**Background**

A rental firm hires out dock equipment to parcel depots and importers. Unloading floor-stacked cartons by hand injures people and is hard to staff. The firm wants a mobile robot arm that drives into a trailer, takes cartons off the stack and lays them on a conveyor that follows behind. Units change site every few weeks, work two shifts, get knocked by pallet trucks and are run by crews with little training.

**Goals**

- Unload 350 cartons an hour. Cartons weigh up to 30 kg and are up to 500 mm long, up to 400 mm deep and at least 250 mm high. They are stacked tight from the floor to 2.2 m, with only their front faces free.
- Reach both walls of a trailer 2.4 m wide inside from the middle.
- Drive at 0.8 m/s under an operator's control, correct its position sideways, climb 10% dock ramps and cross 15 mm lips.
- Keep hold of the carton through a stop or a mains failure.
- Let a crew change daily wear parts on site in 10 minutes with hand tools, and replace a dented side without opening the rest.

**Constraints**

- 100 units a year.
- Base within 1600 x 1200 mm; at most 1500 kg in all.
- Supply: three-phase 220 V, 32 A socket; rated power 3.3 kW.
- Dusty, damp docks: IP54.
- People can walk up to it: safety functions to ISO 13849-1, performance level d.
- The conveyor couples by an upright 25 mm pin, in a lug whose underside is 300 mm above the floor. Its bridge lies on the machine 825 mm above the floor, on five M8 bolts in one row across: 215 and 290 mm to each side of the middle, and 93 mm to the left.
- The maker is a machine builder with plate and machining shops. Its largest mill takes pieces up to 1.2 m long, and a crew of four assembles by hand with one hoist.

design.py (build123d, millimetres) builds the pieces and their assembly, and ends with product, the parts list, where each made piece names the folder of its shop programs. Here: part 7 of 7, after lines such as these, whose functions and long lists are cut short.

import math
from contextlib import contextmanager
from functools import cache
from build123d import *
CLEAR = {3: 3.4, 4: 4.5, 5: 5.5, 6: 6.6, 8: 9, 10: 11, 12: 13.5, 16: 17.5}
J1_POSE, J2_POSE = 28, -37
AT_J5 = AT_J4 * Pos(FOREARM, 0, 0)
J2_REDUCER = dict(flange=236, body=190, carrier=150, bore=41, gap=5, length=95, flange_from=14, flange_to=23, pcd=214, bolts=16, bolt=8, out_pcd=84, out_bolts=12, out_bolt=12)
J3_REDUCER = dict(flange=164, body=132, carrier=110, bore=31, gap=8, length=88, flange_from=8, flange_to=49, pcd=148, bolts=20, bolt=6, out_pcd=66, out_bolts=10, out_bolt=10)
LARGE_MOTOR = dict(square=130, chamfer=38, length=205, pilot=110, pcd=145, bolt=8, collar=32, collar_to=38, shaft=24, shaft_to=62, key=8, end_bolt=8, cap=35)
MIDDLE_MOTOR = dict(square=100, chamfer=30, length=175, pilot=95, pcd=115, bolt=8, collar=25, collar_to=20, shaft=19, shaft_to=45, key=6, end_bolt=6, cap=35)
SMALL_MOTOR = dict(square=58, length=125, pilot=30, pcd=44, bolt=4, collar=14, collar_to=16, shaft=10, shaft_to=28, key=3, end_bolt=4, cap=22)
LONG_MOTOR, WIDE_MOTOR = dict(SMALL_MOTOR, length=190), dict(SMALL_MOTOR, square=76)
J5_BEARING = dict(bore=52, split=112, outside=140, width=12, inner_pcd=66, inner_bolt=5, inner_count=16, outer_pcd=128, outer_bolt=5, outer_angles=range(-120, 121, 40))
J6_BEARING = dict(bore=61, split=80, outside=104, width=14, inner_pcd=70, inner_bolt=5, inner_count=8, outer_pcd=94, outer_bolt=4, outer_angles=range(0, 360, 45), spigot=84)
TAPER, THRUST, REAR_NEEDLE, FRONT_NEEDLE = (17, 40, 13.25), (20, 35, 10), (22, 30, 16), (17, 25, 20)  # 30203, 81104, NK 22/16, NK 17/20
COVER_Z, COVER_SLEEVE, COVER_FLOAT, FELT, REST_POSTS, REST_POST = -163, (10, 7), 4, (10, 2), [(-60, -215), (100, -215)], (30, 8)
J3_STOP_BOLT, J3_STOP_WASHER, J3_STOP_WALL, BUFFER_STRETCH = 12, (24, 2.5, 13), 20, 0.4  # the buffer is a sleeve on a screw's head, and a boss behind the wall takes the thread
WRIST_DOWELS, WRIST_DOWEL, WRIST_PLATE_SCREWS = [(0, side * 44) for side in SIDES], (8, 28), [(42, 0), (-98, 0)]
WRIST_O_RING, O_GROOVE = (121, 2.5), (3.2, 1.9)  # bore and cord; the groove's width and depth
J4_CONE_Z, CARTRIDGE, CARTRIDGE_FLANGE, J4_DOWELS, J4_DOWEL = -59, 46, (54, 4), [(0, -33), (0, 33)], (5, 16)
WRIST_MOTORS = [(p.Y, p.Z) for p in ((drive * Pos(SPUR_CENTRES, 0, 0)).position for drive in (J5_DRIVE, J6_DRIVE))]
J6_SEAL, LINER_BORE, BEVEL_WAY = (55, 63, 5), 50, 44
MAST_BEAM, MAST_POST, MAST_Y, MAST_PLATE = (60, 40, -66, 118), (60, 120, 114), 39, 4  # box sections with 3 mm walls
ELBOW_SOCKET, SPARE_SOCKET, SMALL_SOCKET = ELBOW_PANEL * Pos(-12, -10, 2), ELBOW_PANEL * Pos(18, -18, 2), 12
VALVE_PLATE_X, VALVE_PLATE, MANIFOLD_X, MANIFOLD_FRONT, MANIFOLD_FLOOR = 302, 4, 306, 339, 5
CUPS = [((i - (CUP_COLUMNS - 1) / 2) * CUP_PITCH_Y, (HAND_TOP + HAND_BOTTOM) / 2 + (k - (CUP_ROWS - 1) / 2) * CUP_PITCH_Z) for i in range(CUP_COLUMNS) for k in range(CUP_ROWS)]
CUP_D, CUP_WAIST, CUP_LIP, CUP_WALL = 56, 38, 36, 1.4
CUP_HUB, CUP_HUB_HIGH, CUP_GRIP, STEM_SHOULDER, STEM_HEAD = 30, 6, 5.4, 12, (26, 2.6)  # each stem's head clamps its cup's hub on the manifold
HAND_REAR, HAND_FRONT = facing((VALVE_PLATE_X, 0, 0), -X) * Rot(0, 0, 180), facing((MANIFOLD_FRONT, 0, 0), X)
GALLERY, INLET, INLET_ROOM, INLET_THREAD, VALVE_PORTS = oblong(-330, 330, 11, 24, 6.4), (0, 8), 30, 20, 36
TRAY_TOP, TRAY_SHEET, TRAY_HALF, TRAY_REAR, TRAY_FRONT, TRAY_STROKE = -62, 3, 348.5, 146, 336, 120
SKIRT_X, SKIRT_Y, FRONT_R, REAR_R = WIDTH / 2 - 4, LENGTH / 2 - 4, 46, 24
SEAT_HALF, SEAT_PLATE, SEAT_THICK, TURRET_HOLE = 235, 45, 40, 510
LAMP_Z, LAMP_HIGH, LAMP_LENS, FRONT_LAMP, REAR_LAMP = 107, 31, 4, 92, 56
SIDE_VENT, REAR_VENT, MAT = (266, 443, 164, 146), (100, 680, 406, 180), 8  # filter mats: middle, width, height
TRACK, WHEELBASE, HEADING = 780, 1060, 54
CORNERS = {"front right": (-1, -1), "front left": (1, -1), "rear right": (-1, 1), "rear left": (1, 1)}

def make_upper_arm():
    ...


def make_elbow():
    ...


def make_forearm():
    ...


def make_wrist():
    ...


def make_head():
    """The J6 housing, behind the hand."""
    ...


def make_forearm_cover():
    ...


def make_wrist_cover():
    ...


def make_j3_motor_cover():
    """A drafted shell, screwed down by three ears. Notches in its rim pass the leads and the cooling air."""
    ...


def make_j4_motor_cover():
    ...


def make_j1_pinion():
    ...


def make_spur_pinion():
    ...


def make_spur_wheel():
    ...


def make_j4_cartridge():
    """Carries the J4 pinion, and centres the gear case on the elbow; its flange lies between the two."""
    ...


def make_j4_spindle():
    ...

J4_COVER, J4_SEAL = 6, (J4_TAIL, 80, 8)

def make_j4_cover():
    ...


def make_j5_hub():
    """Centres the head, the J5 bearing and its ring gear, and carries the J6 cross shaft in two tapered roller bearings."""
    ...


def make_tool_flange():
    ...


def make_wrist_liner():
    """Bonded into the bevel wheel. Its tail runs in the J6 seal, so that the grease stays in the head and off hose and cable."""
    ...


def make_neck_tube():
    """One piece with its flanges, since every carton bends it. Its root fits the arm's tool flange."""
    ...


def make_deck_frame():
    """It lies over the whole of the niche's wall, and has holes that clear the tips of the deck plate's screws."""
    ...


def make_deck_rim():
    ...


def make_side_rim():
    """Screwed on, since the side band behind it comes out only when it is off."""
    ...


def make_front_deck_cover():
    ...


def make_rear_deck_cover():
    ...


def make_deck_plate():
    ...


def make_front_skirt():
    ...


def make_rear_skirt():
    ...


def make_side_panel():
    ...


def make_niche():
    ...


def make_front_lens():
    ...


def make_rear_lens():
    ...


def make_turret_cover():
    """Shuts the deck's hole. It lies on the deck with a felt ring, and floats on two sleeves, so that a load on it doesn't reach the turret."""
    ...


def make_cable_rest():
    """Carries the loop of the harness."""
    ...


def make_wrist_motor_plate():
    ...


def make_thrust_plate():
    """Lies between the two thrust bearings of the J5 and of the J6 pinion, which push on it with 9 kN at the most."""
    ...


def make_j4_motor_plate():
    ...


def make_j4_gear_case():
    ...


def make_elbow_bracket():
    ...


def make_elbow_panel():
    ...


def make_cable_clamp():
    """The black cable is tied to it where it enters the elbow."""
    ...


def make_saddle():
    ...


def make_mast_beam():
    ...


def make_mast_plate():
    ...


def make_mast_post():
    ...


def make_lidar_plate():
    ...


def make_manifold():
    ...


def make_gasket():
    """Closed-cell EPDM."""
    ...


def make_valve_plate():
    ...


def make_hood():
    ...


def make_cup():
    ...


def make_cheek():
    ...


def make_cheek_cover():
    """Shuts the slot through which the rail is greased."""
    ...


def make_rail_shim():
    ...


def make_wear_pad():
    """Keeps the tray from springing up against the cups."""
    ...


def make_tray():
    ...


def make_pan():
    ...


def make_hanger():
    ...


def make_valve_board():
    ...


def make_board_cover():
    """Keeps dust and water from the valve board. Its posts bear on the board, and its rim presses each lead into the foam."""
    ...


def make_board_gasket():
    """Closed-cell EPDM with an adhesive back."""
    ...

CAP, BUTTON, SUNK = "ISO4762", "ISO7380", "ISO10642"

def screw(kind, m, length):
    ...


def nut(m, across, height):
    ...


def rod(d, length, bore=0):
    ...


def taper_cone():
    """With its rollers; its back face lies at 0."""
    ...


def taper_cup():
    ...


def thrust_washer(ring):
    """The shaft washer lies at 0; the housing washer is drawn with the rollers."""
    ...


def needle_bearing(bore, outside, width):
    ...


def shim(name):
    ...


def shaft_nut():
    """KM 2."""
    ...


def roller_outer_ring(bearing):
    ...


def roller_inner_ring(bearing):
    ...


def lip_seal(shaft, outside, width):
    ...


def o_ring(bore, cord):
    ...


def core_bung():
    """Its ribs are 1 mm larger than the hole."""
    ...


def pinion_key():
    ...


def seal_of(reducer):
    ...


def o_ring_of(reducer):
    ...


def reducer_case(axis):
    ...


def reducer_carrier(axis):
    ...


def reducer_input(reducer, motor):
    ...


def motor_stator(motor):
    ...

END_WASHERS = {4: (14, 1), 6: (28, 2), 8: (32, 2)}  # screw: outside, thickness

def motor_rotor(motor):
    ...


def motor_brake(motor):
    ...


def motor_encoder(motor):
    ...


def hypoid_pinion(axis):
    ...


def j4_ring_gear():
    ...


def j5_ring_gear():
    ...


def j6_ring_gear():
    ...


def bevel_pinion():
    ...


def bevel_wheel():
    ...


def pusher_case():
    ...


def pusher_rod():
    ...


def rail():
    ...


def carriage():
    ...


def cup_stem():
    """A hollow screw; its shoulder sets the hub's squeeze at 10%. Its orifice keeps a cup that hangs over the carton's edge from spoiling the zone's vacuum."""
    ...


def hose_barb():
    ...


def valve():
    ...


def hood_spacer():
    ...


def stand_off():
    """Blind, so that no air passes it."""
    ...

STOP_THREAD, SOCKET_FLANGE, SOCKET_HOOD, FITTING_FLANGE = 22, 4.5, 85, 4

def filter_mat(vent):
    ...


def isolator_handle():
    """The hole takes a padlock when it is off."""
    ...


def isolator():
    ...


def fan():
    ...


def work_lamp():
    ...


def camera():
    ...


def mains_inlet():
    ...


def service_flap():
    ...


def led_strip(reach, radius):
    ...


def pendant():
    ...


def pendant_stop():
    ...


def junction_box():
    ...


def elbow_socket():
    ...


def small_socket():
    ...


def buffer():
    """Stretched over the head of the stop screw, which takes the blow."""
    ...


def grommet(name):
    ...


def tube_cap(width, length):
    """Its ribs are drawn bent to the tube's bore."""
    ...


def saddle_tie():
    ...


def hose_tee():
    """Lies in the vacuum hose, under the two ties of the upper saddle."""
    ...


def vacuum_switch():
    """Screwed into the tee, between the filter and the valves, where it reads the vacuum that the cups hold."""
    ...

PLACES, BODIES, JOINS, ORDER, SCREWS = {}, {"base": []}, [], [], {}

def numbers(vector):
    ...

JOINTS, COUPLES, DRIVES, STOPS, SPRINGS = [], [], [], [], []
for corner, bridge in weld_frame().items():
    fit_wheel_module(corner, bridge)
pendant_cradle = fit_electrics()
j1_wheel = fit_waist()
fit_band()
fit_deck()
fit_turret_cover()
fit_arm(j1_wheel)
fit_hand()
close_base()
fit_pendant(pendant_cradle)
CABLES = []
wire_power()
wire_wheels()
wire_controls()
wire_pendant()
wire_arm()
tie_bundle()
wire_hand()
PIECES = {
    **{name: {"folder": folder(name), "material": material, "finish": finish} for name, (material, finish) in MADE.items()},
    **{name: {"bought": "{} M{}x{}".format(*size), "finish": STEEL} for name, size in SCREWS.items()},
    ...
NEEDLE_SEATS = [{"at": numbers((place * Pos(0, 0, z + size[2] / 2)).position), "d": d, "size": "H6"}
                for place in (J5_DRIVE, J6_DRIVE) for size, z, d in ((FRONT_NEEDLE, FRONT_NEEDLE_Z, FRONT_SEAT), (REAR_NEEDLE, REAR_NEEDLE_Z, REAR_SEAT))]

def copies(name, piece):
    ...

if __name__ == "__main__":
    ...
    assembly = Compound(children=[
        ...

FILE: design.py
        *copies("Niche", make_niche()),  # Niche
        *copies("Niche grommet", grommet("Niche grommet")),  # Niche grommet
        *copies("Deck frame", make_deck_frame()),  # Deck frame
        *copies("Deck rim", make_deck_rim()),  # Deck rim
        *copies("Side rim", make_side_rim()),  # Side rim
        *copies("Button screw M4x6", screw(BUTTON, 4, 6)),  # Button screw M4x6
        *copies("Countersunk screw M3x14", screw(SUNK, 3, 14)),  # Countersunk screw M3x14
        *copies("Front deck cover", make_front_deck_cover()),  # Front deck cover
        *copies("Turret cover", make_turret_cover()),  # Turret cover
        *copies("Felt ring", rod(TURRET_HOLE + 4 + 2 * FELT[0], FELT[1], TURRET_HOLE + 4)),  # Felt ring
        *copies("Rest post", rod(*REST_POST, 5.3)),  # Rest post
        *copies("Cable rest", make_cable_rest()),  # Cable rest
        *copies("Countersunk screw M5x16", screw(SUNK, 5, 16)),  # Countersunk screw M5x16
        *copies("Cover sleeve", rod(*COVER_SLEEVE, 6.4)),  # Cover sleeve
        *copies("Button screw M6x20", screw(BUTTON, 6, 20)),  # Button screw M6x20
        *copies("Large motor stator", motor_stator(LARGE_MOTOR)),  # Large motor stator
        *copies("Large motor rotor", motor_rotor(LARGE_MOTOR)),  # Large motor rotor
        *copies("Large motor brake", motor_brake(LARGE_MOTOR)),  # Large motor brake
        *copies("Large motor encoder", motor_encoder(LARGE_MOTOR)),  # Large motor encoder
        *copies("J1 pinion", make_j1_pinion()),  # J1 pinion
        *copies("End washer M8", rod(*END_WASHERS[8], CLEAR[8])),  # End washer M8
        *copies("Button screw M8x16", screw(BUTTON, 8, 16)),  # Button screw M8x16
        *copies("J2 reducer case", reducer_case("J2")),  # J2 reducer case
        *copies("J2 reducer carrier", reducer_carrier("J2")),  # J2 reducer carrier
        *copies("J2 reducer input", reducer_input(J2_REDUCER, LARGE_MOTOR)),  # J2 reducer input
        *copies("J2 lip seal", lip_seal(*seal_of(J2_REDUCER))),  # J2 lip seal
        *copies("J2 O-ring", o_ring(*o_ring_of(J2_REDUCER))),  # J2 O-ring
        *copies("Upper arm", make_upper_arm()),  # Upper arm
        *copies("Core hole bung", core_bung()),  # Core hole bung
        *copies("Cap screw M12x100", screw(CAP, 12, 100)),  # Cap screw M12x100
        *copies("Elbow", make_elbow()),  # Elbow
        *copies("Elbow grommet", grommet("Elbow grommet")),  # Elbow grommet
        *copies("J3 reducer case", reducer_case("J3")),  # J3 reducer case
        *copies("J3 reducer carrier", reducer_carrier("J3")),  # J3 reducer carrier
        *copies("J3 reducer input", reducer_input(J3_REDUCER, MIDDLE_MOTOR)),  # J3 reducer input
        *copies("J3 lip seal", lip_seal(*seal_of(J3_REDUCER))),  # J3 lip seal
        *copies("J3 O-ring", o_ring(*o_ring_of(J3_REDUCER))),  # J3 O-ring
        *copies("Cap screw M6x45", screw(CAP, 6, 45)),  # Cap screw M6x45
        *copies("Washer M12", rod(*J3_STOP_WASHER)),  # Washer M12
        *copies("Cap screw M12x25", screw(CAP, 12, 25)),  # Cap screw M12x25
        *copies("Buffer", buffer()),  # Buffer
        *copies("Cap screw M10x90", screw(CAP, 10, 90)),  # Cap screw M10x90
        *copies("Middle motor stator", motor_stator(MIDDLE_MOTOR)),  # Middle motor stator
        *copies("Middle motor rotor", motor_rotor(MIDDLE_MOTOR)),  # Middle motor rotor
        *copies("Middle motor brake", motor_brake(MIDDLE_MOTOR)),  # Middle motor brake
        *copies("Middle motor encoder", motor_encoder(MIDDLE_MOTOR)),  # Middle motor encoder
        *copies("Cap screw M8x30", screw(CAP, 8, 30)),  # Cap screw M8x30
        *copies("J4 spindle", make_j4_spindle()),  # J4 spindle
        *copies("J4 ring gear", j4_ring_gear()),  # J4 ring gear
        *copies("Forearm", make_forearm()),  # Forearm
        *copies("Cap screw M8x100", screw(CAP, 8, 100)),  # Cap screw M8x100
        *copies("J4 cover", make_j4_cover()),  # J4 cover
        *copies("Cap screw M5x16", screw(CAP, 5, 16)),  # Cap screw M5x16
        *copies("J4 lip seal", lip_seal(*J4_SEAL)),  # J4 lip seal
        *copies("J4 gear case", make_j4_gear_case()),  # J4 gear case
        *copies("J4 dowel", rod(*J4_DOWEL)),  # J4 dowel
        *copies("J4 hypoid pinion", hypoid_pinion("J4")),  # J4 hypoid pinion
        *copies("Shim 17", shim("Shim 17")),  # Shim 17
        *copies("Taper bearing cup", taper_cup()),  # Taper bearing cup
        *copies("Taper bearing cone", taper_cone()),  # Taper bearing cone
        *copies("J4 cartridge", make_j4_cartridge()),  # J4 cartridge
        *copies("Pinion key", pinion_key()),  # Pinion key
        *copies("Spur wheel", make_spur_wheel()),  # Spur wheel
        *copies("Shaft nut", shaft_nut()),  # Shaft nut
        *copies("J4 motor plate", make_j4_motor_plate()),  # J4 motor plate
        *copies("Wide motor stator", motor_stator(WIDE_MOTOR)),  # Wide motor stator
        *copies("Wide motor rotor", motor_rotor(WIDE_MOTOR)),  # Wide motor rotor
        *copies("Wide motor brake", motor_brake(WIDE_MOTOR)),  # Wide motor brake
        *copies("Wide motor encoder", motor_encoder(WIDE_MOTOR)),  # Wide motor encoder
        *copies("Cap screw M4x12", screw(CAP, 4, 12)),  # Cap screw M4x12
        *copies("Spur pinion", make_spur_pinion()),  # Spur pinion
        *copies("End washer M4", rod(*END_WASHERS[4], CLEAR[4])),  # End washer M4
        *copies("Cap screw M6x55", screw(CAP, 6, 55)),  # Cap screw M6x55
        *copies("J4 motor cover", make_j4_motor_cover()),  # J4 motor cover
        *copies("Wrist", make_wrist()),  # Wrist
        *copies("J5 bearing outer ring", roller_outer_ring(J5_BEARING)),  # J5 bearing outer ring
        *copies("J5 bearing inner ring", roller_inner_ring(J5_BEARING)),  # J5 bearing inner ring
        *copies("Head", make_head()),  # Head
        *copies("J6 lip seal", lip_seal(*J6_SEAL)),  # J6 lip seal
        *copies("Bevel pinion", bevel_pinion()),  # Bevel pinion
        *copies("J5 hub", make_j5_hub()),  # J5 hub
        *copies("J5 ring gear", j5_ring_gear()),  # J5 ring gear
        *copies("Countersunk screw M5x25", screw(SUNK, 5, 25)),  # Countersunk screw M5x25
        *copies("J6 ring gear", j6_ring_gear()),  # J6 ring gear
        *copies("Nut M12", nut(12, 18, 6)),  # Nut M12
        *copies("Bevel wheel", bevel_wheel()),  # Bevel wheel
        *copies("Wrist liner", make_wrist_liner()),  # Wrist liner
        *copies("J6 bearing outer ring", roller_outer_ring(J6_BEARING)),  # J6 bearing outer ring
        *copies("J6 bearing inner ring", roller_inner_ring(J6_BEARING)),  # J6 bearing inner ring
        *copies("Cap screw M4x16", screw(CAP, 4, 16)),  # Cap screw M4x16
        *copies("Tool flange", make_tool_flange()),  # Tool flange
        *copies("Cap screw M5x30", screw(CAP, 5, 30)),  # Cap screw M5x30
        *copies("Tool pin", rod(5, 16)),  # Tool pin
        *copies("Front needle bearing", needle_bearing(*FRONT_NEEDLE)),  # Front needle bearing
        *copies("Rear needle bearing", needle_bearing(*REAR_NEEDLE)),  # Rear needle bearing
        *copies("J5 hypoid pinion", hypoid_pinion("J5")),  # J5 hypoid pinion
        *copies("Shim 20", shim("Shim 20")),  # Shim 20
        *copies("Thrust bearing housing washer", thrust_washer("housing")),  # Thrust bearing housing washer
        *copies("Thrust bearing shaft washer", thrust_washer("shaft")),  # Thrust bearing shaft washer
        *copies("J6 hypoid pinion", hypoid_pinion("J6")),  # J6 hypoid pinion
        *copies("Thrust plate", make_thrust_plate()),  # Thrust plate
        *copies("Wrist dowel", rod(*WRIST_DOWEL)),  # Wrist dowel
        *copies("Wrist motor plate", make_wrist_motor_plate()),  # Wrist motor plate
        *copies("Long motor stator", motor_stator(LONG_MOTOR)),  # Long motor stator
        *copies("Long motor rotor", motor_rotor(LONG_MOTOR)),  # Long motor rotor
        *copies("Long motor brake", motor_brake(LONG_MOTOR)),  # Long motor brake
        *copies("Long motor encoder", motor_encoder(LONG_MOTOR)),  # Long motor encoder
        *copies("Small motor stator", motor_stator(SMALL_MOTOR)),  # Small motor stator
        *copies("Small motor rotor", motor_rotor(SMALL_MOTOR)),  # Small motor rotor
        *copies("Small motor brake", motor_brake(SMALL_MOTOR)),  # Small motor brake
        *copies("Small motor encoder", motor_encoder(SMALL_MOTOR)),  # Small motor encoder
        *copies("Countersunk screw M5x20", screw(SUNK, 5, 20)),  # Countersunk screw M5x20
        *copies("Cap screw M10x60", screw(CAP, 10, 60)),  # Cap screw M10x60
        *copies("Wrist cover", make_wrist_cover()),  # Wrist cover
        *copies("Wrist O-ring", o_ring(*WRIST_O_RING)),  # Wrist O-ring
        *copies("Cap screw M4x10", screw(CAP, 4, 10)),  # Cap screw M4x10
        *copies("Forearm cover", make_forearm_cover()),  # Forearm cover
        *copies("Mast beam", make_mast_beam()),  # Mast beam
        *copies("Beam cap", tube_cap(*MAST_BEAM[:2])),  # Beam cap
        *copies("Mast plate", make_mast_plate()),  # Mast plate
        *copies("Mast post", make_mast_post()),  # Mast post
        *copies("Small socket", small_socket()),  # Small socket
        *copies("Small socket nut", nut(SMALL_SOCKET, 15, 3)),  # Small socket nut
        *copies("Cap screw M5x8", screw(CAP, 5, 8)),  # Cap screw M5x8
        *copies("Lidar plate", make_lidar_plate()),  # Lidar plate
        *copies("Countersunk screw M3x10", screw(SUNK, 3, 10)),  # Countersunk screw M3x10
        *copies("Button screw M3x8", screw(BUTTON, 3, 8)),  # Button screw M3x8
        *copies("Mast cap", tube_cap(*MAST_POST[:2])),  # Mast cap
        *copies("J3 motor cover", make_j3_motor_cover()),  # J3 motor cover
        *copies("Cap screw M5x12", screw(CAP, 5, 12)),  # Cap screw M5x12
        *copies("Elbow bracket", make_elbow_bracket()),  # Elbow bracket
        *copies("Cap screw M8x14", screw(CAP, 8, 14)),  # Cap screw M8x14
        *copies("Junction box", junction_box()),  # Junction box
        *copies("Cap screw M6x8", screw(CAP, 6, 8)),  # Cap screw M6x8
        *copies("Elbow panel", make_elbow_panel()),  # Elbow panel
        *copies("Elbow socket", elbow_socket()),  # Elbow socket
        *copies("Socket nut", nut(STOP_THREAD, 27, 5)),  # Socket nut
        *copies("Cable clamp", make_cable_clamp()),  # Cable clamp
        *copies("Button screw M4x12", screw(BUTTON, 4, 12)),  # Button screw M4x12
        *copies("Saddle", make_saddle()),  # Saddle
        *copies("Hose tee", hose_tee()),  # Hose tee
        *copies("Vacuum switch", vacuum_switch()),  # Vacuum switch
        *copies("Saddle tie", saddle_tie()),  # Saddle tie
        *copies("Neck tube", make_neck_tube()),  # Neck tube
        *copies("Neck grommet", grommet("Neck grommet")),  # Neck grommet
        *copies("Hanger", make_hanger()),  # Hanger
        *copies("Pusher", pusher_case()),  # Pusher
        *copies("Pusher rod", pusher_rod()),  # Pusher rod
        *copies("Manifold", make_manifold()),  # Manifold
        *copies("Cup", make_cup()),  # Cup
        *copies("Cup stem", cup_stem()),  # Cup stem
        *copies("Wear pad", make_wear_pad()),  # Wear pad
        *copies("Cap screw M3x10", screw(CAP, 3, 10)),  # Cap screw M3x10
        *copies("Gasket", make_gasket()),  # Gasket
        *copies("Valve plate", make_valve_plate()),  # Valve plate
        *copies("Stand-off", stand_off()),  # Stand-off
        *copies("Hose barb", hose_barb()),  # Hose barb
        *copies("Barb nut", nut(INLET_THREAD, 24, 6)),  # Barb nut
        *copies("Valve", valve()),  # Valve
        *copies("Cap screw M3x35", screw(CAP, 3, 35)),  # Cap screw M3x35
        *copies("Valve board", make_valve_board()),  # Valve board
        *copies("Board gasket", make_board_gasket()),  # Board gasket
        *copies("Board cover", make_board_cover()),  # Board cover
        *copies("Button screw M3x20", screw(BUTTON, 3, 20)),  # Button screw M3x20
        *copies("Hood spacer", hood_spacer()),  # Hood spacer
        *copies("Hood", make_hood()),  # Hood
        *copies("Tray", make_tray()),  # Tray
        *copies("Stud", rod(4, 12)),  # Stud
        *copies("Rail", rail()),  # Rail
        *copies("Carriage", carriage()),  # Carriage
        *copies("Pan", make_pan()),  # Pan
        *copies("Rail shim", make_rail_shim()),  # Rail shim
        *copies("Cheek", make_cheek()),  # Cheek
        *copies("Cheek cover", make_cheek_cover()),  # Cheek cover
        *copies("Front skirt", make_front_skirt()),  # Front skirt
        *copies("Fan", fan()),  # Fan
        *copies("Work lamp", work_lamp()),  # Work lamp
        *copies("Camera", camera()),  # Camera
        *copies("Camera nut", nut(50, 58, 6)),  # Camera nut
        *copies("Front lens", make_front_lens()),  # Front lens
        *copies("Front LED strip", led_strip(FRONT_LAMP, FRONT_R)),  # Front LED strip
        *copies("Earth stud", rod(6, 10)),  # Earth stud
        *copies("Nut M6", nut(6, 10, 5.2)),  # Nut M6
        *copies("Rear skirt", make_rear_skirt()),  # Rear skirt
        *copies("Mains inlet", mains_inlet()),  # Mains inlet
        *copies("Countersunk screw M4x8", screw(SUNK, 4, 8)),  # Countersunk screw M4x8
        *copies("Isolator handle", isolator_handle()),  # Isolator handle
        *copies("Mains isolator", isolator()),  # Mains isolator
        *copies("Battery isolator", isolator()),  # Battery isolator
        *copies("Rear lens", make_rear_lens()),  # Rear lens
        *copies("Rear LED strip", led_strip(REAR_LAMP, REAR_R)),  # Rear LED strip
        *copies("Rear filter mat", filter_mat(REAR_VENT)),  # Rear filter mat
        *copies("Side panel", make_side_panel()),  # Side panel
        *copies("Side filter mat", filter_mat(SIDE_VENT)),  # Side filter mat
        *copies("Service flap", service_flap()),  # Service flap
        *copies("Rear deck cover", make_rear_deck_cover()),  # Rear deck cover
        *copies("Deck plate", make_deck_plate()),  # Deck plate
        *copies("Cap screw M8x12", screw(CAP, 8, 12)),  # Cap screw M8x12
        *copies("Teach pendant", pendant()),  # Teach pendant
        *copies("Pendant stop", pendant_stop()),  # Pendant stop
    ])

    product = {
        "name": "Truck-unloading mobile manipulator",
        "yearly": 100,
        "pieces": PIECES,
        "bodies": BODIES,
        # Screws and nuts on arm, hand and wheel modules are set in threadlocker; motor flanges, gear cases and the covers of grease rooms are laid in flange sealant.
        "joins": JOINS,
        "joints": JOINTS,
        "couples": COUPLES,
        "tolerances": {"Wrist": {"features": NEEDLE_SEATS}},
        "stops": STOPS,
        "springs": SPRINGS,
        # Each axis holds the hand and a 30 kg carton, 400 deep, within its continuous torque: J2 1900 N m at full reach, J3 840, J4 and J5 220.
        # That torque is the motor's through its gears, at 80% for a cycloidal reducer and 72% for spur and hypoid; J2 and J3 average under 5 rpm over a pick.
        # With a carton on the tray the controller holds the waist to 5 m/s2 outward and 5 sideways at the carton's centre; with one off the floor, which hangs on the cups alone, to 1 and 2.
        "drives": DRIVES,
        "tools": [{"on": "Manifold-1", "at": numbers((AT_J5 * Pos(MANIFOLD_FRONT + CUP_LIP, 0, 0)).position), "payload_kg": 30}],
        # Rails: mains, 3 x 220 V 30 A: inlet, mains isolator, residual current breaker, transformer; then the charger by fuse holder 1, and the arm's amplifiers by both contactors in series.
        #   48 V, 85 A and 210 A at the peak: battery, battery isolator, both DC contactors in series, and a feed of its own to each amplifier. 48 V 32 A: battery isolator, blower breaker, blower.
        #   24 V 30 A: battery isolator, fuse holder 2, converter, circuit protector. Its channels feed computer (8 A), switch (1 A), safety controller (6 A), scanner (1 A),
        #   the amplifiers' logic and brakes (6 A), the arm controller's logic, pendant and brakes (8 A) and, by the third foot socket, the valve board (2 A).
        #   Both isolators are worked and padlocked from outside; only the charger's fused output stays on the battery when they are off.
        # Earth: from the inlet to the ledge plate and the frame, and from there to the stud of each skirt and side panel. Each mains cable and the arm's harness have an earth core;
        #   bands and deck covers carry no mains part, and lie on masked seats.
        # J1 to J6: the arm controller's amplifiers, by the power socket; their brakes and encoders by the signal socket. J1 and J2 each have a power, a brake and an encoder lead of their own;
        #   the black cable takes cores from both sockets, and branches in the elbow to the same three leads for J3 and a hybrid lead each for J4, J5 and J6.
        # Wheel and steering motors with their brakes and encoders: the amplifier of their end of the base, one hybrid cable each. The computer commands both amplifiers over the switch.
        # Valves and pusher: the valve board, on the computer's RS-485 line; the pusher's 24 V, 3.3 A at its peak, comes from the safety controller's relay output.
        #   The hand's cable runs inside the grey bundle, beside the vacuum hose.
        # Vacuum switch: the computer's analogue input, by the third foot socket; the arm lifts a carton only once the vacuum has built up, and stops if it falls.
        # Lidars, camera, lamps, fans and the blower's speed: the computer's ports and outputs.
        # Stops: the three buttons, the pendant's button and enabling switch, the flaps' key switches, the two safety edges and the scanner each have two channels on the safety controller;
        #   the computer adds the lidars' zones, which are not rated. The controller latches and has arm and wheels brake under power; after 0.8 s it takes the torque off the amplifiers,
        #   opens all four contactors and cuts the pusher's own 24 V. The logic of every drive stays on.
        # Guarding: by itself the base only crawls, at a safely limited 0.05 m/s: 50 ms of reaction and the braking then take under 4 mm of the 6 mm that the safety edges give. It goes faster only while
        #   the operator holds the enabling switch. The arm works by itself only while the scanner, which shuts the open end, sees the trailer's walls or a fence on both sides.
        #   The only reset button stands at the conveyor's far end, outside the arm's sweep and the scanner's field, on a lead from the rear socket; it acts only if the mirror contacts have closed.
        # A stop or a loss of mains leaves the carton on the hand: blower and valve board run from the battery, and the valves latch.
        "cables": CABLES,
        "order": ORDER,
        "show": [
            {"move": {f"{corner} steering": -a * b * HEADING for corner, (a, b) in CORNERS.items()}, "seconds": 0.6},
            {"move": {"J1": -J1_POSE, "J2": 42, "J3": -32, "J5": -10, **{f"{corner} wheel": -a * 360 for corner, (a, _) in CORNERS.items()}}, "seconds": 1.2},
            {"move": {"J2": 62, "J3": -62, "J5": 0}, "seconds": 0.7},
            {"move": {"J2": 40, "J3": -40, "support": TRAY_STROKE}, "seconds": 0.8},
            {"move": {"J1": -188, "J2": 45, "J3": -12, "J4": 25, "J5": -33, "J6": -25}, "seconds": 3.2},
            {"move": {"J4": 0, "J5": 55, "J6": 90, "support": 0}, "seconds": 0.9},
            {"move": {"J1": 0, "J2": 0, "J3": 0, "J5": 0, "J6": 0}, "seconds": 1.6},
        ],
        "spec": {"grams": 1200000, "volts": 220, "watts": 3300, "ip": 54, "loads": [{"on": "Tray-1", "newtons": 300, "way": [0, 0, -1]}],
                 "flows": [{"of": "air", "bar": 0.3, "in": numbers((AT_J5 * HAND_REAR * Pos(*INLET, 34)).position), "out": numbers((AT_J5 * HAND_FRONT * Pos(*CUPS[2], CUP_GRIP)).position), "bore": 2}]},
    }
